We sell small radio-controlled cars, boats and aircraft, and our fast steering and control positions need a servo of our own. We want a micro high-speed servo: a motor unit that turns an arm to the angle the receiver commands.

1. Volume: 100,000 a year.
2. Supply: 4.8 V from the receiver, which can give each servo 0.8 A at most.
3. Speed 540°/s unloaded; stall torque 0.2 N·m.
4. It must hold a steady pushrod force of 6 N at 11 mm from the output axis.
5. Command: a pulse every 20 ms. 1.5 ms is neutral, and each 0.5 ms either way turns the arm 45°.
6. Some transmitters command more, so allow at least 160° between hard stops. Running into a stop at full torque must do no damage.
7. Users must be able to set an arm at neutral in steps of 5° or finer. Pushrods are 1 mm wire.
8. It drops into a tray opening of 28.5 × 13.5 mm. Two rubber mounts, 35.2 mm apart along the opening, hold it. They fit 4.7 mm holes in 2 mm plate, and must slip in from the ends.
9. Room: 45 mm long overall, 22 mm below the tray's top face and 20 mm above it, including the arm and its fixing.
10. Mass: 20 g at most, with lead and plug.
11. Lead: at least 120 mm outside the case. It ends in a keyed plug for three 0.64 mm square pins at 2.54 mm pitch, positive in the middle.
12. Environment: -10 to 60 °C, with dust and dirt. No immersion.
13. Factory cost: US$4.50 at most, complete.

## Design

## What speed and torque leave open

The output must turn at 540°/s, which is 90 rpm. A bought brushed motor of N20 size fits the width of the tray: 10 mm over its flats, 15,000 rpm unloaded, 2.1 mN·m and 0.75 A at stall from 4.8 V.

- Speed allows a ratio of at most 15,000 / 90 = 167, before gear friction.
- Torque needs at least 0.2 / (0.0021 × 0.63) = 151, if four stages together pass 63%.

The window is narrow. I choose 5 × 3.5 × 3.5 × 2.5 = 153.

At stall the arm pushes 0.2 / 0.0111 = 18 N at its outer hole. The last gear, with a pitch radius of 5 mm, takes 40 N at its teeth. These two forces size the output.

## Fitting 153:1 into an 11 mm chamber

The tray leaves a body of 13 × 28 mm. With 1 mm walls, the inside is 11 × 26 mm.

| Choice | Alternative | Why it loses |
|---|---|---|
| Four spur stages | Three of 5.35:1 | An 8-tooth pinion then needs a 43-tooth wheel. In this chamber the last module drops from 0.5 to about 0.24, with 40 N on the teeth |
| Gears 1 and 3 share a pin | All axes in a row | The centres add up to 25 mm; with the motor's and last wheel's radii that makes 36 mm |
| Motor upright | Motor lying down | It needs a crown gear, whose mesh depends on position in two directions |
| Three stacked shells | Two halves split lengthwise | The seam would run through every bearing seat |
| Potentiometer | Magnetic sensor | It adds a magnet and a chip to a tight cost |

The motor stands at one end and the potentiometer at the other, both under a deck. The gears climb above the deck from the motor to the output, so the top cover is low over the motor and high over the output.

The far gear pin lies only 0.9 mm from the motor's axis, and the motor pinion has a radius of 1.2 mm. The pin therefore can't reach the deck. It stands on a hood that bridges the pinion, with a window for the first wheel.

## Teeth and pins at stall

| Mesh | Teeth | Module | Working face | Tooth force |
|---|---|---|---|---|
| Motor to gear 1 | 9:45 | 0.2 mm | 0.9 mm | 2 N |
| Gear 1 to gear 2 | 8:28 | 0.35 mm | 1.45 mm | 6 N |
| Gear 2 to gear 3 | 8:28 | 0.35 mm | 2.2 mm | 18 N |
| Gear 3 to output | 8:20 | 0.5 mm | 3.4 mm | 40 N |

The cost aim decides for moulded plastic gears over cut metal ones. The first gear is fast and lightly loaded, so it is plain acetal. The others are glass-filled nylon. I estimate about 100 MPa in the roots of the last two stages, against about 110 MPa that the moist nylon bears. That is almost no margin, and it must be tested. At 60 °C moist nylon bears clearly less, so these gears need a stronger material before release.

On gear 3 both tooth forces push the same way. Over its 8.5 mm span the 1.2 mm pin sees about 75 N·mm, or 75 / 0.17 = 440 MPa, before the radial forces. Soft steel would bend, so this pin is hardened and ground. The short one bears far less and is bought in the same grade.

## Keeping the arm's load off the sensor

The pushrod pulls 4.5 mm above the upper bearing. With bearings about 8 mm apart, the arm's 18 N and the teeth's 43 N (40 / cos 22.5°) can add up to 56 N at the upper one and, in the opposite alignment, 25 N at the lower.

Using the potentiometer's 1.5 mm shaft as the lower bearing would save a seat, but would put that 25 N on the sensor. Instead, the output hub runs in a tower on the deck, whose floor also takes downward thrust. The upper journal runs in a brass bush: 56 / (4.92 × 1.6) = 7 MPa. A ball bearing would also do, but the cost aim rules it out.

The sensor's D shaft is a 0.02 mm press in the output gear, so this joint adds no play.

## Stops and arm setting

A lug under the output gear meets a braced wall on the deck at ±90°, within the potentiometer's 220° track. At a mean radius of 4 mm, stall puts 200 / 4 = 50 N on it.

The spline has 21 teeth, 17.1° apart. Four arms at 90° fall a quarter of a tooth apart, so one of them can be set in steps of 4.3°.

## Pieces and processes at 100,000 a year

| Piece | Material | Process | What it asks of the shape |
|---|---|---|---|
| Three shells | PBT-GF30 | Injection moulding | Draft, walls near 1 mm, seats that open straight up or down |
| Gear 1 | Acetal | Injection moulding | Cored bore, sunk gate marks |
| Gears 2, 3 and output | PA6-GF30 | Injection moulding | The same for gears 2 and 3; on the output gear, journals with play for swelling |
| Horn | Acetal | Injection moulding | Flat underside for the parting |
| Bush | Brass C360 | Turning | Chamfered ring with a low knurl that bites into the collar |
| Grommet | NBR | Rubber moulding | Slot along the lead |
| Label | PET | Die cutting | Flat, round corners |
| Board | FR4 | Etched, machine placed | Notches for the screws |

Motor with pinion, potentiometer, pins, screws and lead with plug are bought.

## No wires to motor or sensor

The board lies flat under the motor. The motor's two tags and the potentiometer's three legs pass straight into it. Ribs from the middle case nip it against ledges in the bottom cover, so the solder joints don't carry it. The three 1.25 mm cores leave through a grommet squeezed in the end wall, and its flange takes the pull.

## Assembly and service

1. Press the pins into their seats; fit motor and potentiometer from below, with a dab of glue at their ribs.
2. Drop on gears 1, 2 and 3 with grease. Push on the output gear with an anvil behind the potentiometer.
3. Lower the top cover with its bush. The middle case's lips centre it before the pins reach their holes.
4. Solder the board, already wired to the lead, from below. Fit grommet and bottom cover and drive four long screws into the top cover.
5. Add label, horn and horn screw.

With the horn off, the screws give access to the gears, but the output gear must come off first. The board then blocks the anvil, so refitting it loads the potentiometer's glue. Gear repair is not a user's job.

## Check against the brief

| Target | Verdict |
|---|---|
| 100,000 a year | Met by moulded, turned, die-cut and bought pieces |
| 4.8 V, 0.8 A | To be tested on the board: 0.75 A at stall, but on reversing the motor's own voltage, about 4.4 V at full speed, adds to the supply and would draw 0.75 × 9.2 / 4.8 = 1.4 A. The board therefore limits the motor to 0.77 A; with 0.01 A for itself that makes 0.78 A, and slows reversals a little |
| 540°/s | To be tested: 15,000 / 153 gives 588°/s before gear friction, which is still to be measured and may take 8%. A winding for 14,000 rpm would give 549°/s and leave friction only 1.6% |
| 0.2 N·m | Not yet met: the estimated 63% efficiency gives 0.0021 × 153 × 0.63 = 0.202 N·m. The voltage drop in lead, bridge and shunt and a warm winding take more than that 1%, so a stronger motor within 0.8 A or a more efficient train must be found |
| 6 N steady at 11 mm | To be tested for motor heat: 67 mN·m, a third of stall |
| Pulse command | To be tested on the board |
| 160° between stops | Met: 180° |
| Stops at full torque | To be tested, with gears of a stronger material: 50 N on the lug, with yield estimated near 100 N; but the last teeth have only a tenth in hand at stall, and none when hot, before the rotor's momentum. Over the last 10° the board therefore drives toward the stop with a third of the voltage, which brings the motor down to about a third of its speed |
| Arm steps, 1 mm wire | Met: 4.3°, 1.2 mm holes |
| Tray and mounts | Body met: 28 × 13 mm, holes 35.2 mm apart with 2.7 mm end gaps. Entry to be tried: the grommet stands 2.8 mm out, so the servo tilts in lead first and the rubber bends |
| Room | Met: 40.4 mm long; 19.7 mm below and 18.0 mm above the tabs' underside, which leaves 2 mm for the mounts' flanges |
| 20 g | About 17 g, to be weighed |
| Lead and plug | Met: about 150 mm outside; keyed plug at 2.54 mm pitch, red positive core in the middle |
| -10 to 60 °C, dust | Not yet met: at 60 °C the last gears need a stronger material. Dust is to be tested: lipped seams, no gasket |
| US$4.50 | Open: not costed. Prices of bought pieces, mouldings, board and assembly must be added up before release. Plastic gears, one plain bush, a brushed motor and a potentiometer serve it |

There is no clutch, so a long stall at full current would heat the motor with 4.8 × 0.75 = 3.6 W, which can cause burns or fire. When a stall lasts 1 s, the board therefore cuts the current to a third, which still holds 6 N, as gear friction then resists the pushrod too, and makes a ninth of the heat; tests must confirm the delay and the hold. For this, for the limit of 0.77 A and for the slow approach to the stops, the board carries a small programmable controller and a shunt that reads the motor's current. Release waits until all three are tested.

Weak spots that stay open:

- The running fits need mould pins sized to about 0.01 mm, far finer than general moulding; the moulder has yet to confirm them.
- Lost motion at the horn is estimated at 2.7° when new and dry. The brief sets no limit, so the buyer must say whether that will do; if not, backlash and journal play must shrink.
- While the nylon is dry, play in the tower lets an estimated 6 N sideways reach the potentiometer. Its maker must allow this load, or the tower needs a closer fit.
- The lower journal runs glass-filled nylon on glass-filled PBT; its wear under up to 25 N must be tested.
- Only 0.35 mm of plastic lies beyond each end of the far pin's seats. If moulding and pressing trials break it, the pin must be shortened.

design.py (build123d, millimetres) builds the pieces and their assembly, and ends with product, the parts list, where each made piece names the folder of its shop programs. Its other words: bodies: what moves as one, the first standing still; joins: how the copies of a body hold; joints: a tree, each at 0 in the pose drawn; stops: copies that meet at the end of a range; couples: gears, screws, belts and cables; cables: drawn only; order: each copy with the way it comes from, and how far; show: about six seconds of the product at work; stands: false if it is held, hung or bolted down; mounted: what a wall, door or bench holds; yearly: how many are made in a year; spec: the ratings, loads, sizes and flows of such a product; drives: what moves each axis; tools: tool points with their payload. Part 1 of 2:

FILE: design.py
"""Micro high-speed RC servo: three shells, a brushed motor, four spur stages, a potentiometer and a control board."""

from math import acos, atan, cos, hypot, pi, radians, sin, tan

from build123d import *


# The case. Its length lies along y, with the lead at +y; Z_ sizes are heights above the floor.
CASE_W, CASE_L, CASE_R = 13.0, 28.0, 1.0
WALL, ROOM_R = 1.0, 0.6
DRAFT = 0.5
EDGE_R = 0.5
Z_BASE, Z_LOWER_SEAM, Z_SEAM = 0.6, 6.4, 19.7
Z_LOW, Z_HIGH = 26.8, 29.8
Y_OUTPUT = 6.7

# The gear train, from the motor on. The last two stages bear 18 and 40 N at stall, and about 100 MPa in their root fillets; their nylon bears 110.
STAGES = [  # module, pinion teeth, wheel teeth, pressure angle, profile shift, addenda of pinion and wheel, backlash
    (0.2, 9, 45, 20, 0.5, (0.85, 1.0), 0.03),
    (0.35, 8, 28, 20, 0.35, (0.9, 0.85), 0.04),
    (0.35, 8, 28, 20, 0.35, (0.9, 0.85), 0.04),
    (0.5, 8, 20, 22.5, 0.25, (0.9, 0.85), 0.05),
]
FILLET_RISE = 0.2  # of the module: a root fillet begins so far above the reach of the mate's tips
CENTRES = [module * (pinion + wheel) / 2 for module, pinion, wheel, *_ in STAGES]
Y_MIDDLE = Y_OUTPUT - CENTRES[3]
Y_FAR = Y_MIDDLE - CENTRES[1]
Y_MOTOR = Y_MIDDLE - CENTRES[0]
TRAVEL = 90  # from neutral to either stop

# Top cover
Y_STEP = -0.5
PANEL_H, PANEL_W, PANEL_L, PANEL_R, PANEL_DRAFT = 0.5, 11.2, 26.0, 0.5, 10
Z_LOW_PANEL, Z_HIGH_PANEL = Z_LOW + PANEL_H, Z_HIGH + PANEL_H
Y_HIGH_PANEL = 0.1
BOSS_D, BOSS_PANEL_D, BLEND_R = 6.8, 5.8, 0.4
PIP_D, PIP_H, PIP_R = 2.8, 0.6, 0.2
COLLAR_D = 8.8
Z_COLLAR = 31.7
TAB_SPAN, TAB_T, TAB_PITCH, TAB_HOLE, TAB_GAP, TAB_ROOT_R = 40.4, 2.0, 35.2, 4.7, 2.7, 0.7
RIB_W, RIB_H, RIB_TOP, RIB_FOOT, RIB_R = 1.3, 1.1, 2.1, 2.9, 0.5
RECESS_W, RECESS_L, RECESS_DEPTH, Y_LABEL = 10.0, 5.8, 0.2, -8.8
LABEL_W, LABEL_L, LABEL_T, LABEL_R = 9.4, 5.2, 0.15, 0.6
Z_LOW_CEILING, Z_HIGH_CEILING, COVE_R = 26.2, 29.3, 0.3
PINION_ROOM_D, SEAT_BOSS_D, Z_SEAT_BOSS = 5.5, 2.6, 25.65
SHAFT_HOLE_D = 5.3
LEAD_IN, ROOT_R = 0.3, 0.3
EDGE_BREAK = 0.1

# Case screws
SCREW_X, SCREW_Y = 4.8, 12.3
SCREW_HEAD_D, SCREW_HEAD_H = 3.0, 1.33
SCREW_D, SCREW_L, SCREW_POINT = 1.6, 24.0, 1.28
SCREW_CLEAR_D, SCREW_PILOT_D, PILOT_FLOOR, POST_R = 1.75, 1.25, 0.8, 1.6
SCREWS = [(x, y) for y in (-SCREW_Y, SCREW_Y) for x in (-SCREW_X, SCREW_X)]

# Middle case
Z_DECK = 18.8  # its underside
LIP_T, LIP_H, LIP_PLAY, LIP_SIDE_L, LIP_END_L = 0.85, 1.6, 0.01, 20.0, 5.0  # the lips centre the top cover before the pins reach it
HOOD_D, Z_HOOD_ROOF, Z_HOOD, Z_FAR_SEAT = 6.0, 20.85, 21.5, 22.45
WHEEL_ROOM_R, SHUT_OFF_DRAFT = 4.72, 3
Z_MIDDLE_SEAT = 20.8
TOWER_D, TOWER_BORE, Z_TOWER_FLOOR, Z_TOWER = 5.2, 3.4, 21.1, 23.1  # the output's lower bearing
STOP_W, STOP_T, STOP_BRACE_L = 10.6, 1.2, 3.0
PARTITION_T, PARTITION_GAP, INNER_RIB_T, MOTOR_RIB_PITCH, Z_MOTOR_POCKET = 0.9, 0.05, 0.8, 4.0, 12.0
POT_RIB_T, POT_RIB_W, POT_RIB_PITCH = 1.1, 1.0, 4.2
PILOT_PLAY, RIB_GRIP = 0.02, 0.03  # the motor's boss and the sensor's bush in their bores; each rib's bite on their sides

# Bottom cover
BASE_INSET, BASE_DRAFT = 0.1, 1.0
HEAD_NOTCH_R, BASE_EDGE_R = 1.65, 0.3
PAD_L, WELL_L = 25.0, 23.2  # the pad between the screw heads, and the well inside it
Z_FLOOR, FLOOR_R, LEDGE_R, LEDGE_W = 1.4, 0.2, 2.4, 0.9
TONGUE_T, TONGUE_H, TONGUE_PLAY, TONGUE_DRAFT = 0.5, 0.7, 0.1, 4

# Gear pins, hardened and ground: pressed to the floors of their seats in the middle case, and a push fit in the top cover
PIN_D, PIN_PRESS, PIN_PLAY, PIN_END_PLAY, FUNNEL_ANGLE = 1.2, 0.01, 0.01, 0.05, 120
MIDDLE_PIN_L, Z_MIDDLE_PIN, FAR_PIN_L, Z_FAR_PIN = 11.0, 19.4, 5.5, 21.2

# Gears: the heights of a wheel's underside, of its top, and of its pinion's top
Z_GEAR_1 = (19.8, 20.7, 23.25)
Z_GEAR_2 = (21.65, 23.1, 25.55)
Z_GEAR_3 = (23.3, 25.5, 29.2)
GEAR_1_HUB_D, Z_GEAR_1_HUB, GEAR_RECESS_D = 4.4, 21.45, 2.8
GEAR_BORE = 1.23  # cored by a ground pin in the insert that forms the teeth
PLAY_BELOW, PLAY_ABOVE = 0.05, 0.1  # under each gear's thrust face, and under the top cover
GATES, GATE_CIRCLE_R, DIMPLE_D, DIMPLE_DEPTH = 3, 2.5, 1.2, 0.45  # gate marks lie sunk in a wheel's underside
Z_PINION, PINION_H, PINION_BORE = 19.7, 1.0, 0.99

# Output gear
Z_OUTPUT_WHEEL = (25.65, 29.05)
OUTPUT_HUB_D, OUTPUT_RIM_D, OUTPUT_POCKET_DEPTH, THRUST_D = 3.5, 6.0, 1.6, 6.2
UPPER_JOURNAL_PLAY, LOWER_JOURNAL_PLAY = 0.08, 0.06  # dry as moulded: the nylon swells into it
LUG_W, LUG_IN, LUG_OUT, LUG_BLEND_R, Z_LUG, Z_LUG_ROOT, BLANK_GAPS = 2.6, 2.8, 5.2, 1.0, 21.6, 23.4, 3
SOCKET_PRESS, SHAFT_CLEAR_D, Z_SOCKET = 0.02, 1.7, (23.2, 26.8)  # the socket grips the sensor's D shaft all round, above the lower journal
SPLINE_D, SPLINE_ROOT_D, SPLINE_TEETH, SPLINE_PRESS, Z_SPLINE = 4.6, 4.0, 21, 0.03, (31.8, 35.0)
HORN_PILOT_D, HORN_PILOT_DEPTH = 1.6, 5.8

# Output bush, pressed in up to the collar's lip
BUSH_D, BUSH_BORE, BUSH_L, BUSH_CHAMFER = 6.6, 5.0, 1.9, 0.15
BUSH_PRESS, BUSH_KNURL = 0.02, 0.1  # an open straight knurl is pressed this deep, and its low crests bite into the collar; it is drawn plain

# Horn and its screw
HORN_ANGLE = 45
Z_HORN, ARM_T = 35.5, 1.6
ARM_L, ARM_TIP_R, ARM_TAPER, ARM_BLEND_R, ARM_EDGE_R = 13.1, 1.8, 8, 1.5, 0.15
HORN_HOLE_D, HORN_HOLE_FIRST, HORN_HOLE_PITCH, HORN_HOLES = 1.2, 6.1, 2.5, 3
RING_D, RING_BORE, RING_H = 7.2, 6.2, 0.9
GUSSET_T, GUSSET_L = 0.6, 0.8
HORN_HUB_D, Z_HORN_HUB, Z_HORN_SEAT, HORN_BORE = 6.4, 32.1, 36.0, 2.2
HORN_SCREW_HEAD_D, HORN_SCREW_RIM_H, HORN_SCREW_HEAD_H, HORN_SCREW_ANGLE = 5.4, 1.0, 1.7, 27
HORN_SCREW_D, HORN_SCREW_L = 2.0, 6.0
CROSS_L, CROSS_W, CROSS_DEPTH = 2.9, 0.65, 1.4

# Motor, N20 size: a body of 12 x 10 x 15, and a bearing boss beyond each end
MOTOR_D, MOTOR_FLATS, MOTOR_L, MOTOR_CAP_L = 12.0, 10.0, 15.0, 1.5
MOTOR_BOSS_D, MOTOR_FRONT_BOSS_H, MOTOR_REAR_BOSS_H = 4.0, 0.7, 1.0
MOTOR_SHAFT_D, MOTOR_SHAFT_L, MOTOR_PLAY = 1.0, 1.9, 0.02
MOTOR_TAG_PITCH, MOTOR_TAG_W, MOTOR_TAG_T, MOTOR_TAG_L = 9.0, 0.8, 0.2, 1.7

# Potentiometer, with three long legs that leave its side and turn down into the board
POT_W, POT_L, POT_H, POT_PLAY = 8.6, 7.4, 3.6, 0.04
POT_BUSH_D, POT_BUSH_H, POT_SHAFT_D, POT_FLAT, POT_SHAFT_L = 3.0, 1.6, 1.5, 1.1, 7.7
POT_LEG_PITCH, POT_LEG_OUT, POT_LEG_W, POT_LEG_T, POT_LEG_L, POT_LEG_R = 2.5, 5.1, 0.6, 0.4, (3.0, 16.9), 0.7

# Control board, nipped between the feet of the potentiometer's ribs and the bottom cover's ledges
BOARD_W, BOARD_T, BOARD_Y, BOARD_NOTCH_R, BOARD_NIP = 10.2, 0.8, (-12.5, 11.8), 1.75, 0.02
MOTOR_GAP, MOTOR_BOSS_HOLE = 0.2, 4.3
Z_BOARD = Z_DECK - MOTOR_L - MOTOR_GAP - BOARD_T
MOTOR_PADS, MOTOR_PAD_HOLE = [(0, Y_MOTOR + side * MOTOR_TAG_PITCH / 2) for side in (-1, 1)], 1.0
POT_PADS, POT_PAD_HOLE = [(k * POT_LEG_PITCH, Y_OUTPUT - POT_LEG_OUT) for k in (-1, 0, 1)], 0.9
Y_LEAD_PADS, LEAD_PAD_PITCH, WIRE_HOLE = 8.9, 1.8, 0.7
LEAD_PADS = [(k * LEAD_PAD_PITCH, Y_LEAD_PADS) for k in (-1, 0, 1)]

# Lead, grommet and plug
CORE_D = 1.25
GROMMET_W, GROMMET_H, FLANGE, FLANGE_T, SLEEVE_L, SLEEVE_DRAFT = 5.4, 2.9, 0.4, 0.8, 2.0, 3
GROMMET_SQUEEZE, LEAD_GRIP = 0.5, 0.15  # the shells squeeze its neck, and its slot is narrower than the lead
LEAD_SLOT = (3 * CORE_D - LEAD_GRIP, CORE_D - LEAD_GRIP)
Z_LEAD = Z_LOWER_SEAM - GROMMET_H / 2
PLUG_PITCH, PLUG_W, PLUG_T, PLUG_L = 2.54, 7.9, 2.6, 14.0  # J-type servo plug, for 0.64 mm square pins at 2.54 mm
PLUG_CAVITY, PLUG_MOUTH, PLUG_NOSE, PLUG_KEY, CONTACT_L, HEADER_PIN = 1.7, 1.0, 0.8, (1.0, 0.8, 9.0), 10.0, 0.64
PLUG_AT, PLUG_HEADING = (-44.0, 16.0, PLUG_T / 2), 170


def heights_from(origin):
    """Sketch planes at heights above the floor, for a piece whose own origin is at that height; way = -1 faces down."""
    return lambda z, way=1: Plane((0, 0, z - origin), x_dir=(way, 0, 0), z_dir=(0, 0, way))


def edges_at(builder, z, radius=None):
    """A part's edges that lie level at that height; with a radius, only the circles of that size."""
    level = [edge for edge in builder.edges() if all(abs((edge @ t).Z - z) < 1e-4 for t in (0, 0.4, 1))]
    return [edge for edge in level if radius is None or edge.geom_type == GeomType.CIRCLE and abs(edge.radius - radius) < 0.05]


def polar(radius, angle):
    return radius * cos(angle), radius * sin(angle)


def drafted(sketch, height, angle=DRAFT):
    """A level sketch drawn up by height (down, if negative); its walls lean in by the draft angle."""
    pull = (0, 0, 1 if height > 0 else -1)
    with BuildPart() as prism:
        extrude(sketch, abs(height), dir=pull)
        walls = [face for face in prism.faces() if abs(face.normal_at().Z) < 0.5]
        draft(walls, Plane(sketch.faces()[0].center(), z_dir=pull), angle)
    return prism.part


def tip_radius(stage, pinion):
    module, small, large, _, shift, addenda, _ = STAGES[stage]
    return module * (small / 2 + shift + addenda[0] if pinion else large / 2 - shift + addenda[1])


def teeth(stage, pinion, mesh_angle):
    """Involute outline of a stage's pinion or wheel, with full round roots. A pinion turns a tooth toward mesh_angle, a wheel a gap."""
    module, small, large, pressure_angle, shift, _, backlash = STAGES[stage]
    count, shift, thinned = (small, shift, backlash) if pinion else (large, -shift, 0)
    alpha, pitch, step = radians(pressure_angle), module * count / 2, 2 * pi / count
    base, tip = pitch * cos(alpha), tip_radius(stage, pinion)
    half_at_base = (module * (pi / 2 + 2 * shift * tan(alpha)) - thinned) / (2 * pitch) + tan(alpha) - alpha
    foot = max(base, CENTRES[stage] - tip_radius(stage, not pinion) + FILLET_RISE * module)
    first_roll, last_roll = tan(acos(base / foot)), tan(acos(base / tip))
    rolls = [first_roll + (last_roll - first_roll) * k / 4 for k in range(5)]
    flank = [(base * hypot(1, roll), half_at_base - roll + atan(roll)) for roll in rolls]
    # the root's arc is tangent to both flanks
    to_centre = first_roll + step / 2 - half_at_base
    root = base * (1 / cos(to_centre) - tan(to_centre) + first_roll)
    first = radians(mesh_angle) + (0 if pinion else step / 2)
    edges = []
    for middle in (first + k * step for k in range(count)):
        rising = [polar(r, middle - half) for r, half in flank]
        falling = [polar(r, middle + half) for r, half in reversed(flank)]
        next_foot = polar(foot, middle + step - flank[0][1])
        edges += [Edge.make_spline([Vector(p) for p in rising]), Edge.make_three_point_arc(rising[-1], polar(tip, middle), falling[0]),
                  Edge.make_spline([Vector(p) for p in falling]), Edge.make_three_point_arc(falling[-1], polar(root, middle + step / 2), next_foot)]
    return Face(Wire(edges))


def spline(press=0.0):
    """The output's serration, smaller across by the press."""
    step = 2 * pi / SPLINE_TEETH
    corners = [(SPLINE_ROOT_D, -0.35), (SPLINE_D, -0.15), (SPLINE_D, 0.15), (SPLINE_ROOT_D, 0.35)]
    return Face(Wire.make_polygon([polar((d - press) / 2, radians(HORN_ANGLE) + (k + part) * step) for k in range(SPLINE_TEETH) for d, part in corners]))


def corner_posts(radius):
    """The four corners of the case, each closed by an arc of that radius round its screw."""
    reach = 2 * CASE_R + 2 * radius
    with BuildSketch() as sketch:
        with GridLocations(2 * (SCREW_X - radius + reach), 2 * (SCREW_Y - radius + reach), 2, 2):
            RectangleRounded(2 * reach, 2 * reach, radius)
    return sketch.sketch


def room(width, y_from, y_to, post_radius=POST_R, corner=ROOM_R):
    """The plan of a shell's inside, clear of the screw posts."""
    posts = corner_posts(post_radius)
    with BuildSketch() as sketch:
        with Locations((0, (y_from + y_to) / 2)):
            Rectangle(width, y_to - y_from)
        add(posts, mode=Mode.SUBTRACT)
        on_walls = [v for v in sketch.vertices() if min(width / 2 - abs(v.X), v.Y - y_from, y_to - v.Y) < 1e-4]
        fillet(on_walls, corner)
    return sketch.sketch


def cover_block(y_from, y_to, z_top):
    """One level of the top cover: drafted walls with a rounded top edge."""
    with BuildPart() as block:
        with BuildSketch():
            with Locations((0, (y_from + y_to) / 2)):
                RectangleRounded(CASE_W, y_to - y_from, CASE_R)
        extrude(amount=z_top - Z_SEAM, taper=DRAFT)
        fillet(block.edges().group_by(Axis.Z)[-1], EDGE_R)
    return block.part


def chamber(y_from, y_to, height):
    """A room that is open below, coved under its ceiling."""
    with BuildPart() as hollow:
        add(drafted(room(CASE_W - 2 * WALL, y_from, y_to), height))
        fillet(hollow.edges().group_by(Axis.Z)[-1], COVE_R)
    return hollow.part


def turret(diameter, height, edge_radius):
    """A round boss with a blend at its foot and a rounded top edge."""
    radius = diameter / 2
    with BuildPart() as boss:
        with BuildSketch(Plane.XZ) as profile:
            Polygon((0, -PANEL_H / 2), (radius + BLEND_R + 0.1, -PANEL_H / 2), (radius + BLEND_R + 0.1, 0), (radius, 0),
                    (radius - height * tan(radians(2 * DRAFT)), height), (0, height), align=None)
            fillet(profile.vertices().sort_by_distance((radius, 0))[0], BLEND_R)
            fillet(profile.vertices().sort_by_distance((radius, height))[0], edge_radius)
        revolve(axis=Axis.Z)
    return boss.part


def tab():
    """The mounting tab at +y, with its keyhole, root blend and two edge ribs."""
    wall = CASE_L / 2 - TAB_T * tan(radians(DRAFT))
    with BuildPart() as part:
        with BuildSketch() as plate:
            with Locations((0, CASE_L / 2 - 2 * CASE_R)):
                Rectangle(CASE_W, (TAB_SPAN - CASE_L) / 2 + 2 * CASE_R, align=(Align.CENTER, Align.MIN))
            fillet(plate.vertices().group_by(Axis.Y)[-1], CASE_R)
        extrude(amount=TAB_T + RIB_H, taper=DRAFT)
        with BuildSketch(Plane.YZ):
            Polygon((CASE_L / 2 + RIB_FOOT, TAB_T), (TAB_SPAN, TAB_T), (TAB_SPAN, TAB_T + RIB_H), (CASE_L / 2 + RIB_TOP, TAB_T + RIB_H), align=None)
        extrude(amount=CASE_W, both=True, mode=Mode.SUBTRACT)
        with BuildSketch(Plane.YZ) as between:
            with Locations((wall - 0.05, TAB_T)):
                Rectangle(TAB_SPAN / 2, 2 * RIB_H, align=Align.MIN)
            fillet(between.vertices().sort_by_distance((wall, TAB_T))[0], TAB_ROOT_R)
        extrude(amount=CASE_W / 2 - RIB_W, both=True, mode=Mode.SUBTRACT)
        noses = [e for e in part.edges().filter_by(GeomType.LINE) if abs(abs(e.center().X) - CASE_W / 2 + RIB_W) < 0.01 and abs(e.center().Z - TAB_T - RIB_H / 2) < 0.01 and e.center().Y > CASE_L / 2 + RIB_TOP]
        fillet(noses, RIB_R)
        with BuildSketch():
            with Locations((0, TAB_PITCH / 2)):
                Circle(TAB_HOLE / 2)
                Rectangle(TAB_GAP, TAB_HOLE, align=(Align.CENTER, Align.MIN))
        extrude(amount=TAB_T + RIB_H, mode=Mode.SUBTRACT)
    return part.part


def make_top_cover():
    at = heights_from(Z_SEAM)
    inner_y = CASE_L / 2 - WALL
    with BuildPart() as cover:
        add(cover_block(-CASE_L / 2, Y_OUTPUT, Z_LOW))
        add(cover_block(Y_STEP, CASE_L / 2, Z_HIGH))
        with PolarLocations(0, 2):
            add(tab())
        # raised panels, the boss over the middle pin and the collar round the output
        with BuildSketch(at(Z_LOW)):
            RectangleRounded(PANEL_W, PANEL_L, PANEL_R)
        extrude(amount=PANEL_H, taper=PANEL_DRAFT)
        with Locations((0, Y_MIDDLE, Z_LOW_PANEL - Z_SEAM)):
            add(turret(BOSS_D, Z_HIGH - Z_LOW_PANEL, BLEND_R))
        with BuildSketch(at(Z_HIGH)):
            with Locations((0, Y_HIGH_PANEL)):
                RectangleRounded(PANEL_W, PANEL_L / 2 - Y_HIGH_PANEL, PANEL_R, align=(Align.CENTER, Align.MIN))
        extrude(amount=PANEL_H, taper=PANEL_DRAFT)
        with BuildSketch(at(Z_HIGH)):
            with Locations((0, Y_MIDDLE)):
                Circle(BOSS_PANEL_D / 2)
        extrude(amount=PANEL_H, taper=PANEL_DRAFT)
        with BuildSketch(at(Z_HIGH_PANEL)):
            with Locations((0, Y_MIDDLE)):
                Circle(PIP_D / 2)
        extrude(amount=PIP_H, taper=2 * DRAFT)
        fillet(cover.edges().group_by(Axis.Z)[-1] + edges_at(cover, Z_HIGH_PANEL - Z_SEAM, PIP_D / 2), PIP_R)
        with Locations((0, Y_OUTPUT, Z_HIGH_PANEL - Z_SEAM)):
            add(turret(COLLAR_D, Z_COLLAR - Z_HIGH_PANEL, PIP_R))
        with BuildSketch(at(Z_LOW_PANEL)):
            with Locations((0, Y_LABEL)):
                Rectangle(RECESS_W, RECESS_L)
        extrude(amount=-RECESS_DEPTH, mode=Mode.SUBTRACT)
        # the gear chamber
        add(chamber(-inner_y, inner_y, Z_LOW_CEILING - Z_SEAM), mode=Mode.SUBTRACT)
        add(chamber(Y_STEP + WALL, inner_y, Z_HIGH_CEILING - Z_SEAM), mode=Mode.SUBTRACT)
        with BuildSketch(at(Z_LOW_CEILING)):
            with Locations((0, Y_MIDDLE)):
                Circle(PINION_ROOM_D / 2)
        extrude(amount=Z_HIGH_CEILING - Z_LOW_CEILING, taper=DRAFT, mode=Mode.SUBTRACT)
        with BuildSketch(at(Z_LOW_CEILING)):
            with Locations((0, Y_FAR)):
                Circle(SEAT_BOSS_D / 2)
        extrude(amount=Z_SEAT_BOSS - Z_LOW_CEILING)
        # seats for the pins and the bush, pilots for the screws
        for y, mouth, end in ((Y_FAR, Z_SEAT_BOSS, Z_FAR_PIN + FAR_PIN_L), (Y_MIDDLE, Z_HIGH_CEILING, Z_MIDDLE_PIN + MIDDLE_PIN_L)):
            with Locations(Location((0, y, mouth - Z_SEAM), (180, 0, 0))):
                CounterSinkHole((PIN_D + PIN_PLAY) / 2, PIN_D / 2 + LEAD_IN, end + PIN_END_PLAY - mouth, FUNNEL_ANGLE)
        with Locations(Location((0, Y_OUTPUT, Z_HIGH_CEILING - Z_SEAM), (180, 0, 0))):
            CounterSinkHole((BUSH_D - BUSH_PRESS) / 2, BUSH_D / 2 + LEAD_IN, BUSH_L, 90)
        with BuildSketch(at(Z_HIGH_CEILING)):
            with Locations((0, Y_OUTPUT)):
                Circle(SHAFT_HOLE_D / 2)
        extrude(amount=Z_COLLAR - Z_HIGH_CEILING, mode=Mode.SUBTRACT)
        for x, y in SCREWS:
            with Locations(Location((x, y, 0), (180, 0, 0))):
                CounterSinkHole(SCREW_PILOT_D / 2, SCREW_CLEAR_D / 2, (Z_HIGH if y > Y_STEP else Z_LOW) - PILOT_FLOOR - Z_SEAM, 90)
    return cover.part


def wheel_room():
    """The room that the first wheel takes out of the hood, above the deck."""
    height = Z_TOWER - Z_SEAM
    return Solid.make_cone(WHEEL_ROOM_R, WHEEL_ROOM_R + height * tan(radians(SHUT_OFF_DRAFT)), height, Plane((0, Y_MIDDLE, Z_SEAM - Z_LOWER_SEAM)))


def tower_and_stop():
    """The plan of the tower in which the output gear's hub runs, and of the braced wall that stops its lug; both are relieved for the first wheel."""
    lean = (Z_TOWER - Z_SEAM) * tan(radians(DRAFT))
    with BuildSketch() as plan:
        with Locations((0, Y_OUTPUT)):
            Circle(TOWER_D / 2)
        with Locations((0, Y_OUTPUT - LUG_W / 2 + lean)):
            Rectangle(STOP_W, STOP_T, align=(Align.CENTER, Align.MAX))
            with GridLocations(STOP_W - STOP_T, 0, 2, 1):
                Rectangle(STOP_T, STOP_BRACE_L, align=(Align.CENTER, Align.MAX))
        with Locations((0, Y_MIDDLE)):
            Circle(WHEEL_ROOM_R, mode=Mode.SUBTRACT)
        fillet([v for v in plan.vertices() if abs(abs(v.X) - STOP_W / 2 + STOP_T) < 1e-4], EDGE_R)
    return plan.sketch


def make_middle_case():
    at = heights_from(Z_LOWER_SEAM)
    height, inner_w, inner_y = Z_SEAM - Z_LOWER_SEAM, CASE_W - 2 * WALL, CASE_L / 2 - WALL
    lip_x, lip_y = inner_w / 2 - LIP_PLAY, inner_y - LIP_PLAY
    with BuildPart() as case:
        with BuildSketch():
            RectangleRounded(CASE_W, CASE_L, CASE_R)
        extrude(amount=height, taper=DRAFT)
        add(chamber(-inner_y, inner_y, Z_DECK - Z_LOWER_SEAM), mode=Mode.SUBTRACT)
        # the rebate for the bottom cover's tongues
        rebate = TONGUE_T - BASE_INSET + TONGUE_PLAY
        extrude(room(inner_w + 2 * rebate, -inner_y - rebate, inner_y, corner=ROOT_R), TONGUE_H + TONGUE_PLAY, dir=(0, 0, 1), mode=Mode.SUBTRACT)
        # the motor's pocket: a partition, and ribs that grip the can's flats over its last few millimetres
        with BuildSketch(at(Z_DECK, -1)):
            with Locations((0, Y_MOTOR + MOTOR_D / 2 + PARTITION_GAP)):
                Rectangle(inner_w + WALL, PARTITION_T, align=(Align.CENTER, Align.MIN))
        extrude(amount=Z_DECK - Z_MOTOR_POCKET, taper=DRAFT)
        with BuildSketch(at(Z_DECK, -1)):
            with Locations((0, Y_MOTOR)):
                with GridLocations(MOTOR_FLATS - 2 * RIB_GRIP + WALL, MOTOR_RIB_PITCH, 2, 2):
                    Rectangle(WALL, INNER_RIB_T)
        extrude(amount=Z_DECK - Z_MOTOR_POCKET, taper=DRAFT)
        # ribs that guide, grip and clock the potentiometer; they run on past the rim, and their feet hold the board down
        with BuildSketch(at(Z_DECK, -1)):
            with Locations((0, Y_OUTPUT)):
                with GridLocations(POT_W - 2 * RIB_GRIP + POT_RIB_W, POT_RIB_PITCH, 2, 2):
                    Rectangle(POT_RIB_W, POT_RIB_T)
        extrude(amount=Z_DECK - Z_BOARD - BOARD_T + BOARD_NIP, taper=DRAFT)
        with BuildSketch(at(Z_DECK, -1)):
            with Locations((0, Y_OUTPUT)):
                with GridLocations(inner_w - WALL / 2, POT_RIB_PITCH, 2, 2):
                    Rectangle(WALL, POT_RIB_T)
        extrude(amount=Z_DECK - Z_LOWER_SEAM - TONGUE_H - TONGUE_PLAY, taper=DRAFT)
        # the hood that carries the far pin over the motor pinion
        with BuildSketch(at(Z_SEAM)):
            with Locations((0, Y_MOTOR)):
                Circle(HOOD_D / 2)
        extrude(amount=Z_HOOD - Z_SEAM, taper=2 * DRAFT)
        with BuildSketch(at(Z_HOOD)):
            with Locations((0, Y_FAR)):
                Circle(SEAT_BOSS_D / 2)
        extrude(amount=Z_FAR_SEAT - Z_HOOD)
        add(wheel_room(), mode=Mode.SUBTRACT)
        with BuildSketch(at(Z_DECK)):
            with Locations((0, Y_MOTOR)):
                Circle((MOTOR_BOSS_D + PILOT_PLAY) / 2)
        extrude(amount=Z_HOOD_ROOF - Z_DECK, mode=Mode.SUBTRACT)
        with BuildSketch(at(Z_DECK)):
            with Locations((0, Y_MOTOR)):
                Circle(MOTOR_BOSS_D / 2 + LEAD_IN)
        extrude(amount=LEAD_IN, taper=FUNNEL_ANGLE / 2, mode=Mode.SUBTRACT)
        with BuildSketch(at(Z_SEAM)):
            with Locations((0, Y_MIDDLE)):
                Circle(SEAT_BOSS_D / 2)
        extrude(amount=Z_MIDDLE_SEAT - Z_SEAM)
        # lips that locate the top cover
        with BuildSketch(at(Z_SEAM)):
            with GridLocations(2 * lip_x - LIP_T, 0, 2, 1):
                Rectangle(LIP_T, LIP_SIDE_L)
            with GridLocations(0, 2 * lip_y - LIP_T, 1, 2):
                Rectangle(LIP_END_L, LIP_T)
            with Locations((0, Y_MIDDLE)):
                Circle(WHEEL_ROOM_R, mode=Mode.SUBTRACT)
        extrude(amount=LIP_H, taper=DRAFT)
        crests = edges_at(case, height + LIP_H)
        chamfer([e for e in crests if e.length > LIP_T and (abs(e.center().X) > lip_x - LIP_T / 2 or abs(e.center().Y) > lip_y - LIP_T / 2)], LEAD_IN)
        # the output's lower bearing and its stops; under them the potentiometer's pilot
        add(drafted(at(Z_SEAM) * tower_and_stop(), Z_TOWER - Z_SEAM))
        with Locations((0, Y_OUTPUT, Z_TOWER - Z_LOWER_SEAM)):
            CounterSinkHole(TOWER_BORE / 2, TOWER_BORE / 2 + LEAD_IN, Z_TOWER - Z_TOWER_FLOOR, 90)
        with Locations(Location((0, Y_OUTPUT, Z_DECK - Z_LOWER_SEAM), (180, 0, 0))):
            CounterSinkHole((POT_BUSH_D + PILOT_PLAY) / 2, POT_BUSH_D / 2 + LEAD_IN, POT_BUSH_H + EDGE_BREAK, 90)
            Hole(SHAFT_CLEAR_D / 2, Z_TOWER - Z_DECK)
        for y, mouth, end in ((Y_FAR, Z_FAR_SEAT, Z_FAR_PIN), (Y_MIDDLE, Z_MIDDLE_SEAT, Z_MIDDLE_PIN)):
            with Locations((0, y, mouth - Z_LOWER_SEAM)):
                CounterSinkHole((PIN_D - PIN_PRESS) / 2, PIN_D / 2 + LEAD_IN, mouth - end, FUNNEL_ANGLE)
        # screw holes, cored from both ends
        for z, way in ((Z_LOWER_SEAM, 1), (Z_SEAM, -1)):
            with BuildSketch(at(z, way)):
                with Locations(*SCREWS):
                    Circle(SCREW_CLEAR_D / 2 + height / 2 * tan(radians(DRAFT)))
            extrude(amount=height / 2, taper=DRAFT, mode=Mode.SUBTRACT)
    return case.part


def base_pad(width):
    """The bottom cover's underside, which stands proud between the steps at its ends and leaves room for the screw heads."""
    with BuildPart() as pad:
        with BuildSketch(heights_from(Z_BASE)(Z_LOWER_SEAM, -1)):
            Rectangle(width, PAD_L)
        extrude(amount=Z_LOWER_SEAM - Z_BASE, taper=BASE_DRAFT)
        fillet(pad.edges().group_by(Axis.Z)[0], BASE_EDGE_R)
        extrude(corner_posts(HEAD_NOTCH_R), Z_LOWER_SEAM - Z_BASE, dir=(0, 0, 1), mode=Mode.SUBTRACT)
    return pad.part


def make_bottom_cover():
    at = heights_from(Z_BASE)
    width, length = CASE_W - 2 * BASE_INSET, CASE_L - 2 * BASE_INSET
    inner_w, inner_y = width - 2 * WALL, length / 2 - WALL
    lean = (Z_LOWER_SEAM - Z_BOARD) * tan(radians(BASE_DRAFT))
    with BuildPart() as cover:
        with BuildSketch(at(Z_LOWER_SEAM, -1)):
            RectangleRounded(width, length, CASE_R)
        extrude(amount=Z_LOWER_SEAM - SCREW_HEAD_H, taper=BASE_DRAFT)
        fillet(cover.edges().group_by(Axis.Z)[0], BASE_EDGE_R)
        add(base_pad(width))
        # the board's room, and a well below it that leaves ledges for the board at the corners and under the middle case's feet
        add(drafted(at(Z_LOWER_SEAM) * room(inner_w, -inner_y, inner_y, corner=COVE_R), Z_BOARD - Z_LOWER_SEAM, BASE_DRAFT), mode=Mode.SUBTRACT)
        add(drafted(at(Z_BOARD) * room(inner_w - 2 * lean, -WELL_L / 2, WELL_L / 2, LEDGE_R, COVE_R), Z_FLOOR - Z_BOARD, BASE_DRAFT), mode=Mode.SUBTRACT)
        fillet(edges_at(cover, Z_FLOOR - Z_BASE), FLOOR_R)
        with BuildSketch(at(Z_FLOOR)):
            with Locations((0, Y_OUTPUT)):
                with GridLocations(inner_w, POT_RIB_PITCH, 2, 2):
                    Rectangle(2 * LEDGE_W - 2 * lean, INNER_RIB_T)
        extrude(amount=Z_BOARD - Z_FLOOR)
        # tongues that enter the middle case
        with BuildSketch(at(Z_LOWER_SEAM)):
            with GridLocations(inner_w + TONGUE_T, 0, 2, 1):
                Rectangle(TONGUE_T, LIP_SIDE_L)
            with Locations((0, -inner_y - TONGUE_T / 2)):
                Rectangle(LIP_END_L, TONGUE_T)
        extrude(amount=TONGUE_H, taper=TONGUE_DRAFT)
        # the grommet's notch
        with BuildSketch(at(Z_LOWER_SEAM)):
            with Locations((0, inner_y + WALL / 2)):
                Rectangle(GROMMET_W, 2 * WALL)
        extrude(amount=-GROMMET_H, mode=Mode.SUBTRACT)
        with BuildSketch(at(Z_LOWER_SEAM, -1)):
            with Locations(*SCREWS):
                Circle(SCREW_CLEAR_D / 2 + (Z_LOWER_SEAM - SCREW_HEAD_H) * tan(radians(DRAFT)))
        extrude(amount=Z_LOWER_SEAM - SCREW_HEAD_H, taper=DRAFT, mode=Mode.SUBTRACT)
    return cover.part


def make_motor_pinion():
    with BuildPart() as pinion:
        extrude(teeth(0, True, 90), PINION_H)
        Hole(PINION_BORE / 2)
        chamfer(edges_at(pinion, 0, PINION_BORE / 2), EDGE_BREAK)
    return pinion.part


def recess_depth(heights, z_seat):
    """How far a gear is recessed for the boss that it rests on."""
    return z_seat + PLAY_BELOW - heights[0]


def compound_gear(stage, heights, wheel_mesh, pinion_mesh, recess=0.0, hub=None):
    """The wheel of one stage with the pinion of the next on top, bored for its pin. hub: diameter and top of a collar between the two."""
    bottom, wheel_top, top = heights
    at = heights_from(bottom)
    with BuildPart() as gear:
        extrude(teeth(stage, False, wheel_mesh), wheel_top - bottom)
        if hub:
            with BuildSketch(at(wheel_top)):
                Circle(hub[0] / 2)
            extrude(amount=hub[1] - wheel_top)
            fillet(edges_at(gear, wheel_top - bottom, hub[0] / 2), ROOT_R)
        extrude(at(wheel_top) * teeth(stage + 1, True, pinion_mesh), top - wheel_top)
        with Locations(at(bottom, -1)):
            if recess:
                Hole(GEAR_RECESS_D / 2, recess)
            with PolarLocations(GATE_CIRCLE_R, GATES, 90):
                Hole(DIMPLE_D / 2, DIMPLE_DEPTH)
        with Locations(at(bottom + recess, -1)):
            CounterSinkHole(GEAR_BORE / 2, PIN_D / 2 + LEAD_IN, top - bottom, FUNNEL_ANGLE)
    return gear.part


def make_first_gear():
    return compound_gear(0, Z_GEAR_1, -90, -90, recess_depth(Z_GEAR_1, Z_MIDDLE_SEAT), (GEAR_1_HUB_D, Z_GEAR_1_HUB))


def make_second_gear():
    return compound_gear(1, Z_GEAR_2, 90, 90, recess_depth(Z_GEAR_2, Z_FAR_SEAT))


def make_third_gear():
    return compound_gear(2, Z_GEAR_3, -90, 90)


def flatted_shaft(press=0.0):
    """The section of the potentiometer's D shaft, smaller across by the press."""
    with BuildSketch() as sketch:
        Circle((POT_SHAFT_D - press) / 2)
        with Locations((0, POT_FLAT - (POT_SHAFT_D + press) / 2)):
            Rectangle(2 * POT_SHAFT_D, POT_SHAFT_D, align=(Align.CENTER, Align.MIN), mode=Mode.SUBTRACT)
    return sketch.sketch


def hub_and_lug(lean):
    """The plan of the output gear's hub, blended into its stop lug; larger all round by the lean."""
    with BuildSketch() as plan:
        Rectangle(LUG_W + 2 * lean, 2 * LUG_OUT, align=(Align.CENTER, Align.MIN))
        Circle(LUG_OUT + lean, mode=Mode.INTERSECT)
        Circle(OUTPUT_HUB_D / 2 + lean)
        fillet([v for v in plan.vertices() if 0.1 < v.Y < LUG_IN], LUG_BLEND_R)
    return plan.sketch


def make_output_gear():
    under, over = Z_OUTPUT_WHEEL
    at, z_web, z_foot = heights_from(under), under + OUTPUT_POCKET_DEPTH, Z_TOWER_FLOOR + PLAY_BELOW
    journal_r, blank = (TOWER_BORE - LOWER_JOURNAL_PLAY) / 2, BLANK_GAPS * pi / STAGES[3][2]
    with BuildPart() as gear:
        # the gaps over the lug never come into mesh, and are filled to carry it
        with BuildSketch():
            Polygon((0, 0), polar(CASE_W, pi / 2 - blank), polar(CASE_W, pi / 2 + blank), align=None)
            Circle(tip_radius(3, False), mode=Mode.INTERSECT)
            add(teeth(3, False, -90))
        extrude(amount=over - under)
        with BuildSketch():
            Circle(OUTPUT_RIM_D / 2)
        extrude(amount=OUTPUT_POCKET_DEPTH, taper=2 * DRAFT, mode=Mode.SUBTRACT)
        # hub and stop lug; a groove with round corners lets the tower in between them
        add(drafted(at(z_web) * hub_and_lug((z_web - Z_TOWER) * tan(radians(DRAFT))), Z_LUG - z_web))
        fillet(edges_at(gear, OUTPUT_POCKET_DEPTH), ROOT_R)
        with BuildSketch(Plane.XZ) as groove:
            with Locations((journal_r, z_foot - under)):
                Rectangle(LUG_IN - journal_r, Z_LUG_ROOT - z_foot, align=Align.MIN)
            fillet(groove.vertices().group_by(Axis.Y)[-1], ROOT_R)
        revolve(axis=Axis.Z, mode=Mode.SUBTRACT)
        # the lower journal, whose end rests on the tower's floor
        with BuildSketch(at(Z_LUG)):
            Circle(journal_r)
        extrude(amount=z_foot - Z_LUG)
        chamfer(gear.edges().group_by(Axis.Z)[0], EDGE_BREAK)
        # thrust face, upper journal and spline
        with BuildSketch(at(over)):
            Circle(THRUST_D / 2)
        extrude(amount=Z_HIGH_CEILING - PLAY_ABOVE - over)
        with BuildSketch(at(over)):
            Circle((BUSH_BORE - UPPER_JOURNAL_PLAY) / 2)
        extrude(amount=Z_SPLINE[0] - over)
        chamfer(gear.edges().group_by(Axis.Z)[-1], BUSH_CHAMFER)
        extrude(at(Z_SPLINE[0]) * spline(), Z_SPLINE[1] - Z_SPLINE[0])
        with Locations((0, 0, Z_SPLINE[1] - under)):
            CounterSinkHole(HORN_PILOT_D / 2, HORN_SCREW_D / 2, HORN_PILOT_DEPTH, 90)
        # the sensor's shaft passes clear through the journal, and a cone leads it into its socket
        with Locations(at(z_foot, -1)):
            Hole(SHAFT_CLEAR_D / 2, Z_SOCKET[0] - z_foot)
        with BuildSketch(at(Z_SOCKET[0])):
            Circle(SHAFT_CLEAR_D / 2)
        extrude(amount=SHAFT_CLEAR_D / 3, taper=45, mode=Mode.SUBTRACT)
        extrude(at(Z_SOCKET[0]) * flatted_shaft(SOCKET_PRESS), Z_SOCKET[1] - Z_SOCKET[0], dir=(0, 0, 1), mode=Mode.SUBTRACT)
    return gear.part


def make_output_bush():
    with BuildPart() as bush:
        with BuildSketch(Plane.XZ) as wall:
            with Locations((BUSH_BORE / 2, 0)):
                Rectangle((BUSH_D - BUSH_BORE) / 2, BUSH_L, align=Align.MIN)
            chamfer(wall.vertices(), BUSH_CHAMFER)
        revolve(axis=Axis.Z)
    return bush.part


def horn_outline():
    """Four tapered arms with round tips, blended into each other."""
    taper, tip = radians(ARM_TAPER), ARM_L - ARM_TIP_R
    shoulder = (tip + ARM_TIP_R * sin(taper), ARM_TIP_R * cos(taper))
    root = shoulder[1] + shoulder[0] * tan(taper)
    with BuildSketch() as arm:
        with BuildLine():
            Polyline(shoulder, (0, root), (0, -root), (shoulder[0], -shoulder[1]))
            ThreePointArc((shoulder[0], -shoulder[1]), (ARM_L, 0), shoulder)
        make_face()
    with BuildSketch() as star:
        with PolarLocations(0, 4):
            add(arm.sketch)
        fillet(star.vertices().sort_by_distance((0, 0, 0))[:4], ARM_BLEND_R)
    return star.sketch


def make_horn():
    at = heights_from(Z_HORN - ARM_T)
    with BuildPart() as horn:
        extrude(horn_outline(), ARM_T, dir=(0, 0, 1))
        fillet(horn.edges().group_by(Axis.Z)[-1], ARM_EDGE_R)
        with BuildSketch(at(Z_HORN - ARM_T, -1)):
            Circle(HORN_HUB_D / 2)
        extrude(amount=Z_HORN - ARM_T - Z_HORN_HUB, taper=2 * DRAFT)
        # the ring round the screw head, with a gusset between each two arms
        with BuildSketch(at(Z_HORN)):
            Circle(RING_D / 2)
        extrude(amount=RING_H, taper=2 * DRAFT)
        fillet(edges_at(horn, 0, HORN_HUB_D / 2) + edges_at(horn, ARM_T, RING_D / 2), ROOT_R)
        for angle in range(45, 360, 90):
            with BuildSketch(Plane.XZ.rotated((0, 0, angle))):
                Polygon((RING_BORE / 2, ARM_T), (RING_D / 2 + GUSSET_L, ARM_T), (RING_D / 2 - 0.1, ARM_T + RING_H), (RING_BORE / 2, ARM_T + RING_H), align=None)
            extrude(amount=GUSSET_T / 2, both=True)
        with Locations((0, 0, ARM_T + RING_H)):
            CounterBoreHole(HORN_BORE / 2, RING_BORE / 2, Z_HORN + RING_H - Z_HORN_SEAT)
        extrude(at(Z_HORN_HUB) * Rot(0, 0, -HORN_ANGLE) * spline(SPLINE_PRESS), Z_SPLINE[1] - Z_HORN_HUB, mode=Mode.SUBTRACT)
        with BuildSketch(at(Z_HORN_HUB)):
            Circle(SPLINE_D / 2 + LEAD_IN)
        extrude(amount=(SPLINE_D - SPLINE_ROOT_D) / 2 + LEAD_IN + EDGE_BREAK, taper=45, mode=Mode.SUBTRACT)
        with PolarLocations(0, 4):
            with Locations(*[(HORN_HOLE_FIRST + k * HORN_HOLE_PITCH, 0, ARM_T) for k in range(HORN_HOLES)]):
                Hole(HORN_HOLE_D / 2)
    return horn.part


def make_label():
    with BuildPart() as label:
        with BuildSketch():
            RectangleRounded(LABEL_W, LABEL_L, LABEL_R)
        extrude(amount=LABEL_T)
    return label.part


def make_grommet():
    """The lead runs along z here, outward; z = 0 is the case's inner wall."""
    neck = WALL + BASE_INSET
    with BuildPart() as grommet:
        with BuildSketch():
            Rectangle(GROMMET_W, GROMMET_H + GROMMET_SQUEEZE)
        extrude(amount=neck)
        for z, way in ((0, -1), (neck, 1)):
            with BuildSketch(Plane.XY.offset(z)):
                RectangleRounded(GROMMET_W + 2 * FLANGE, GROMMET_H + 2 * FLANGE, FLANGE)
            extrude(amount=way * FLANGE_T)
        with BuildSketch(Plane.XY.offset(neck + FLANGE_T)):
            RectangleRounded(GROMMET_W, GROMMET_H, CASE_R)
        extrude(amount=SLEEVE_L, taper=SLEEVE_DRAFT)
        with BuildSketch(Plane.XY.offset(-FLANGE_T)):
            SlotOverall(*LEAD_SLOT)
        extrude(amount=2 * FLANGE_T + neck + SLEEVE_L, mode=Mode.SUBTRACT)
    return grommet.part


def board_outline():
    posts = corner_posts(BOARD_NOTCH_R)
    with BuildSketch() as sketch:
        with Locations((0, BOARD_Y[0])):
            Rectangle(BOARD_W, BOARD_Y[1] - BOARD_Y[0], align=(Align.CENTER, Align.MIN))
        add(posts, mode=Mode.SUBTRACT)
        with Locations((0, Y_MOTOR)):
            Circle(MOTOR_BOSS_HOLE / 2, mode=Mode.SUBTRACT)
    return sketch.sketch


def make_control_board():
    with BuildPart() as board:
        extrude(board_outline(), BOARD_T, dir=(0, 0, 1))
        with Locations(*MOTOR_PADS):
            Hole(MOTOR_PAD_HOLE / 2)
        with Locations(*POT_PADS):
            Hole(POT_PAD_HOLE / 2)
        with Locations(*LEAD_PADS):
            Hole(WIRE_HOLE / 2)
    return board.part


def motor_section():
    with BuildSketch() as sketch:
        Circle(MOTOR_D / 2)
        Rectangle(MOTOR_FLATS, MOTOR_D, mode=Mode.INTERSECT)
    return sketch.sketch


def make_motor():
    """The can with its front bearing; z = 0 is the front face."""
    with BuildPart() as motor:
        extrude(motor_section(), MOTOR_L - MOTOR_CAP_L, dir=(0, 0, -1))
        fillet(motor.edges().group_by(Axis.Z)[-1], EDGE_R)
        Cylinder(MOTOR_BOSS_D / 2, MOTOR_FRONT_BOSS_H, align=(Align.CENTER, Align.CENTER, Align.MIN))
        chamfer(motor.edges().group_by(Axis.Z)[-1], EDGE_BREAK)
        Hole((MOTOR_SHAFT_D + MOTOR_PLAY) / 2)
    return motor.part


def make_motor_end_cap():
    """The brush holder with its rear bearing and two solder tags; z = 0 is the rear face."""
    with BuildPart() as cap:
        extrude(motor_section(), MOTOR_CAP_L, dir=(0, 0, 1))
        with BuildSketch():
            Circle(MOTOR_BOSS_D / 2)
        extrude(amount=-MOTOR_REAR_BOSS_H)
        with BuildSketch():
            with GridLocations(0, MOTOR_TAG_PITCH, 1, 2):
                Rectangle(MOTOR_TAG_W, MOTOR_TAG_T)
        extrude(amount=-MOTOR_TAG_L)
        with Locations((0, 0, MOTOR_CAP_L)):
            Hole((MOTOR_SHAFT_D + MOTOR_PLAY) / 2, MOTOR_CAP_L)
    return cap.part


def make_motor_shaft():
    with BuildPart() as shaft:
        with BuildSketch(Plane.XY.offset(MOTOR_SHAFT_L)):
            Circle(MOTOR_SHAFT_D / 2)
        extrude(amount=MOTOR_PLAY - MOTOR_L - MOTOR_SHAFT_L)
        chamfer(shaft.edges().group_by(Axis.Z)[-1], EDGE_BREAK)
    return shaft.part


def pot_leg():
    """One leg, bent down beside the body and pointed at its end."""
    z_bend, z_end = (-depth for depth in POT_LEG_L)
    with BuildPart() as leg:
        with BuildLine(Plane.YZ):
            FilletPolyline((-POT_L / 2, z_bend), (-POT_LEG_OUT, z_bend), (-POT_LEG_OUT, z_end), radius=POT_LEG_R)
        with BuildSketch(Plane.XY.offset(z_end)):
            with Locations((0, -POT_LEG_OUT)):
                Rectangle(POT_LEG_W, POT_LEG_T)
        sweep()
        chamfer(leg.edges().group_by(Axis.Z)[0], POT_LEG_T / 3)
    return leg.part


def make_potentiometer():
    """Body, bush and three legs; z = 0 is the mounting face."""
    leg = pot_leg()
    with BuildPart() as pot:
        with BuildSketch():
            RectangleRounded(POT_W, POT_L, CASE_R)
        extrude(amount=-POT_H)
        chamfer(pot.edges().group_by(Axis.Z)[-1], LEAD_IN)
        Cylinder(POT_BUSH_D / 2, POT_BUSH_H, align=(Align.CENTER, Align.CENTER, Align.MIN))
        chamfer(pot.edges().group_by(Axis.Z)[-1], EDGE_BREAK)
        with GridLocations(POT_LEG_PITCH, 0, 3, 1):
            add(leg)
        with Locations((0, 0, POT_BUSH_H)):
            Hole((POT_SHAFT_D + POT_PLAY) / 2, POT_BUSH_H + POT_H / 2 + POT_PLAY)
    return pot.part


def make_potentiometer_shaft():
    z_flat = Z_TOWER - Z_DECK
    with BuildPart() as shaft:
        with BuildSketch(Plane.XY.offset(-POT_H / 2)):
            Circle(POT_SHAFT_D / 2)
        extrude(amount=z_flat + POT_H / 2)
        extrude(Plane.XY.offset(z_flat) * flatted_shaft(), POT_SHAFT_L - z_flat)
        chamfer(shaft.edges().group_by(Axis.Z)[-1], 2 * EDGE_BREAK)
    return shaft.part


def dowel(length):
    with BuildPart() as pin:
        Cylinder(PIN_D / 2, length, align=(Align.CENTER, Align.CENTER, Align.MIN))
        chamfer(pin.edges().filter_by(GeomType.CIRCLE), PIN_D / 10)
    return pin.part


def make_middle_pin():
    return dowel(MIDDLE_PIN_L)


def make_far_pin():
    return dowel(FAR_PIN_L)


def tapping_screw(diameter, length, point, head_d, rim_h, head_h, cross):
    """A domed screw with a cross recess of that scale; z = 0 is the face under the head."""
    with BuildPart() as screw:
        with BuildSketch(Plane.XZ):
            with BuildLine():
                Polyline((0, head_h), (0, -length), (diameter / 10, -length), (diameter / 2, point - length), (diameter / 2, 0), (head_d / 2, 0), (head_d / 2, rim_h))
                TangentArc((0, head_h), (head_d / 2, rim_h), tangent=(1, 0))
            make_face()
        revolve(axis=Axis.Z)
        for plane in (Plane.XZ, Plane.YZ):
            with BuildSketch(plane):
                with Locations((0, head_h)):
                    Trapezoid(CROSS_L * cross, CROSS_DEPTH * cross, 55, rotation=180, align=(Align.CENTER, Align.MIN))
            extrude(amount=CROSS_W * cross / 2, both=True, mode=Mode.SUBTRACT)
        with Locations((0, 0, head_h)):
            Cone(0.3 * cross, CROSS_L * cross / 3.5, CROSS_DEPTH * cross, align=(Align.CENTER, Align.CENTER, Align.MAX), mode=Mode.SUBTRACT)
    return screw.part


def make_case_screw():
    return tapping_screw(SCREW_D, SCREW_L, SCREW_POINT, SCREW_HEAD_D, 0.6 * SCREW_HEAD_H, SCREW_HEAD_H + 0.04, 0.6)


def make_horn_screw():
    return tapping_screw(HORN_SCREW_D, HORN_SCREW_L, HORN_SCREW_D / 3, HORN_SCREW_HEAD_D, HORN_SCREW_RIM_H, HORN_SCREW_HEAD_H, 1)

def make_plug_housing():
    """The lead enters at y = 0; the sockets open toward +y."""
    key_w, key_t, key_l = PLUG_KEY
    with BuildPart() as plug:
        Box(PLUG_W, PLUG_L, PLUG_T, align=(Align.CENTER, Align.MIN, Align.CENTER))
        chamfer(plug.edges().filter_by(Axis.Y).group_by(Axis.Z)[-1], 2 * EDGE_BREAK)
        with Locations((PLUG_W / 2, PLUG_L, -PLUG_T / 2)):
            Box(key_w, key_l, key_t, align=(Align.MIN, Align.MAX, Align.MIN))
        with GridLocations(PLUG_PITCH, 0, 3, 1):
            Box(PLUG_CAVITY, PLUG_L - PLUG_NOSE, PLUG_CAVITY, align=(Align.CENTER, Align.MIN, Align.CENTER), mode=Mode.SUBTRACT)
            Box(PLUG_MOUTH, PLUG_L, PLUG_MOUTH, align=(Align.CENTER, Align.MIN, Align.CENTER), mode=Mode.SUBTRACT)
            with Locations((0, PLUG_L / 2, PLUG_T / 2)):
                Box(PLUG_MOUTH, PLUG_L / 5, PLUG_T / 2, mode=Mode.SUBTRACT)
    return plug.part


def make_plug_contact():
    with BuildPart() as contact:
        Box(PLUG_CAVITY, CONTACT_L, PLUG_CAVITY, align=(Align.CENTER, Align.MAX, Align.CENTER))
        chamfer(contact.edges().filter_by(Axis.Y), 2 * EDGE_BREAK)
        Box(HEADER_PIN, 0.7 * CONTACT_L, HEADER_PIN, align=(Align.CENTER, Align.MAX, Align.CENTER), mode=Mode.SUBTRACT)
    return contact.part


PLUG_PLACE = Location(PLUG_AT, (0, 0, PLUG_HEADING))

if __name__ == "__main__":
    case_screw, contact = make_case_screw(), make_plug_contact()
    assembly = Compound(children=[
        Location((0, 0, Z_LOWER_SEAM)) * make_middle_case(),  # Middle case-1
        Location((0, 0, Z_SEAM)) * make_top_cover(),  # Top cover-1
        Location((0, 0, Z_BASE)) * make_bottom_cover(),  # Bottom cover-1
        *[Location((x, y, SCREW_HEAD_H), (180, 0, 0)) * case_screw for x, y in SCREWS],  # Case screw
        Location((0, Y_LABEL, Z_LOW_PANEL - RECESS_DEPTH)) * make_label(),  # Label-1
        Location((0, Y_MOTOR, Z_DECK)) * make_motor(),  # Motor-1
        Location((0, Y_MOTOR, Z_DECK - MOTOR_L)) * make_motor_end_cap(),  # Motor end cap-1
        Location((0, Y_MOTOR, Z_DECK)) * make_motor_shaft(),  # Motor shaft-1
        Location((0, Y_MOTOR, Z_PINION)) * make_motor_pinion(),  # Motor pinion-1
        Location((0, Y_MIDDLE, Z_MIDDLE_PIN)) * make_middle_pin(),  # Middle pin-1
        Location((0, Y_FAR, Z_FAR_PIN)) * make_far_pin(),  # Far pin-1
        Location((0, Y_MIDDLE, Z_GEAR_1[0])) * make_first_gear(),  # First gear-1
        Location((0, Y_FAR, Z_GEAR_2[0])) * make_second_gear(),  # Second gear-1
        Location((0, Y_MIDDLE, Z_GEAR_3[0])) * make_third_gear(),  # Third gear-1
        Location((0, Y_OUTPUT, Z_OUTPUT_WHEEL[0])) * make_output_gear(),  # Output gear-1
        Location((0, Y_OUTPUT, Z_HIGH_CEILING)) * make_output_bush(),  # Output bush-1
        Location((0, Y_OUTPUT, Z_HORN - ARM_T), (0, 0, HORN_ANGLE)) * make_horn(),  # Horn-1
        Location((0, Y_OUTPUT, Z_HORN_SEAT), (0, 0, HORN_SCREW_ANGLE)) * make_horn_screw(),  # Horn screw-1
        Location((0, Y_OUTPUT, Z_DECK)) * make_potentiometer(),  # Potentiometer-1
        Location((0, Y_OUTPUT, Z_DECK)) * make_potentiometer_shaft(),  # Potentiometer shaft-1
        Location((0, 0, Z_BOARD)) * make_control_board(),  # Control board-1
        Location((0, CASE_L / 2 - BASE_INSET - WALL, Z_LEAD), (-90, 0, 0)) * make_grommet(),  # Grommet-1
        PLUG_PLACE * make_plug_housing(),  # Plug housing-1
        *[PLUG_PLACE * Location((k * PLUG_PITCH, PLUG_L - PLUG_NOSE, 0)) * contact for k in (-1, 0, 1)],  # Plug contact
    ])

# The lead's middle core outside the case: a point and its heading from +y, in degrees
LEAD_WAY = [((0.3, 26, 6.0), 0), ((0.2, 38, 5.8), 2), ((-0.6, 52, 5.5), 0), ((0.2, 64, 5.0), 0)]
LEAD_WAY += [((-4.5, 76, 3), 45), ((-18, 81, 1.3), 100), ((-34, 66, 1.3), 155), ((-42, 30, 1.3), 170)]


def lead_core(k):
    """One core, k = -1, 0 or 1, from its pad through the grommet to its contact in the plug."""
    # its bare end turns down into the pad's hole, and is not drawn
    x, y = LEAD_PADS[k + 1]
    way = [((x, y, Z_BOARD + BOARD_T + CORE_D / 2), 0), ((k * CORE_D, CASE_L / 2 - 2, Z_LEAD), 0), ((k * CORE_D, CASE_L / 2 + 3, Z_LEAD), 0)]
    way += [((px + k * CORE_D * cos(radians(a)), py + k * CORE_D * sin(radians(a)), pz), a) for (px, py, pz), a in LEAD_WAY]
    way += [(tuple((PLUG_PLACE * Location((k * PLUG_PITCH, depth, 0))).position), PLUG_HEADING) for depth in (-1, PLUG_L - PLUG_NOSE - CONTACT_L)]
    return [["case", list(point), [-sin(radians(a)), cos(radians(a)), 0]] for point, a in way]


def hinge(name, y, z, **more):
    return {"name": name, "type": "hinge", "on": "case", "moves": name, "at": [0, y, z], "axis": [0, 0, 1], **more}


def mesh(stage, follower, driver, pinion, wheel):
    return {"follows": follower, "drive": driver, "ratio": -STAGES[stage][2] / STAGES[stage][1], "between": [pinion, wheel]}


UP, DOWN = [0, 0, 1], [0, 0, -1]
CASE_FINISH = "#26282a plastic"
MOTOR = "brushed DC motor N20, 4.8 V, 15000 rpm, 2.1 mNm and 0.75 A at stall, sold with a brass pinion of module 0.2 and 9 teeth on its knurled 1 mm shaft"
POTENTIOMETER = "servo potentiometer 5 kOhm, carbon track of 220 degrees, 1.5 mm D shaft, three 14 mm solder legs"
PLUG = "servo plug, J type, 3 crimp sockets at 2.54 mm, 3 A"
REACH = HORN_HOLE_FIRST + (HORN_HOLES - 1) * HORN_HOLE_PITCH
PUSHROD_AT = [REACH * cos(radians(HORN_ANGLE)), Y_OUTPUT + REACH * sin(radians(HORN_ANGLE)), Z_HORN - ARM_T / 2]
STALL_TORQUE = 0.2  # N m: 2.1 mN m x 153 x 63%

product = {
    "name": "Micro high-speed RC servo",
    "yearly": 100000,
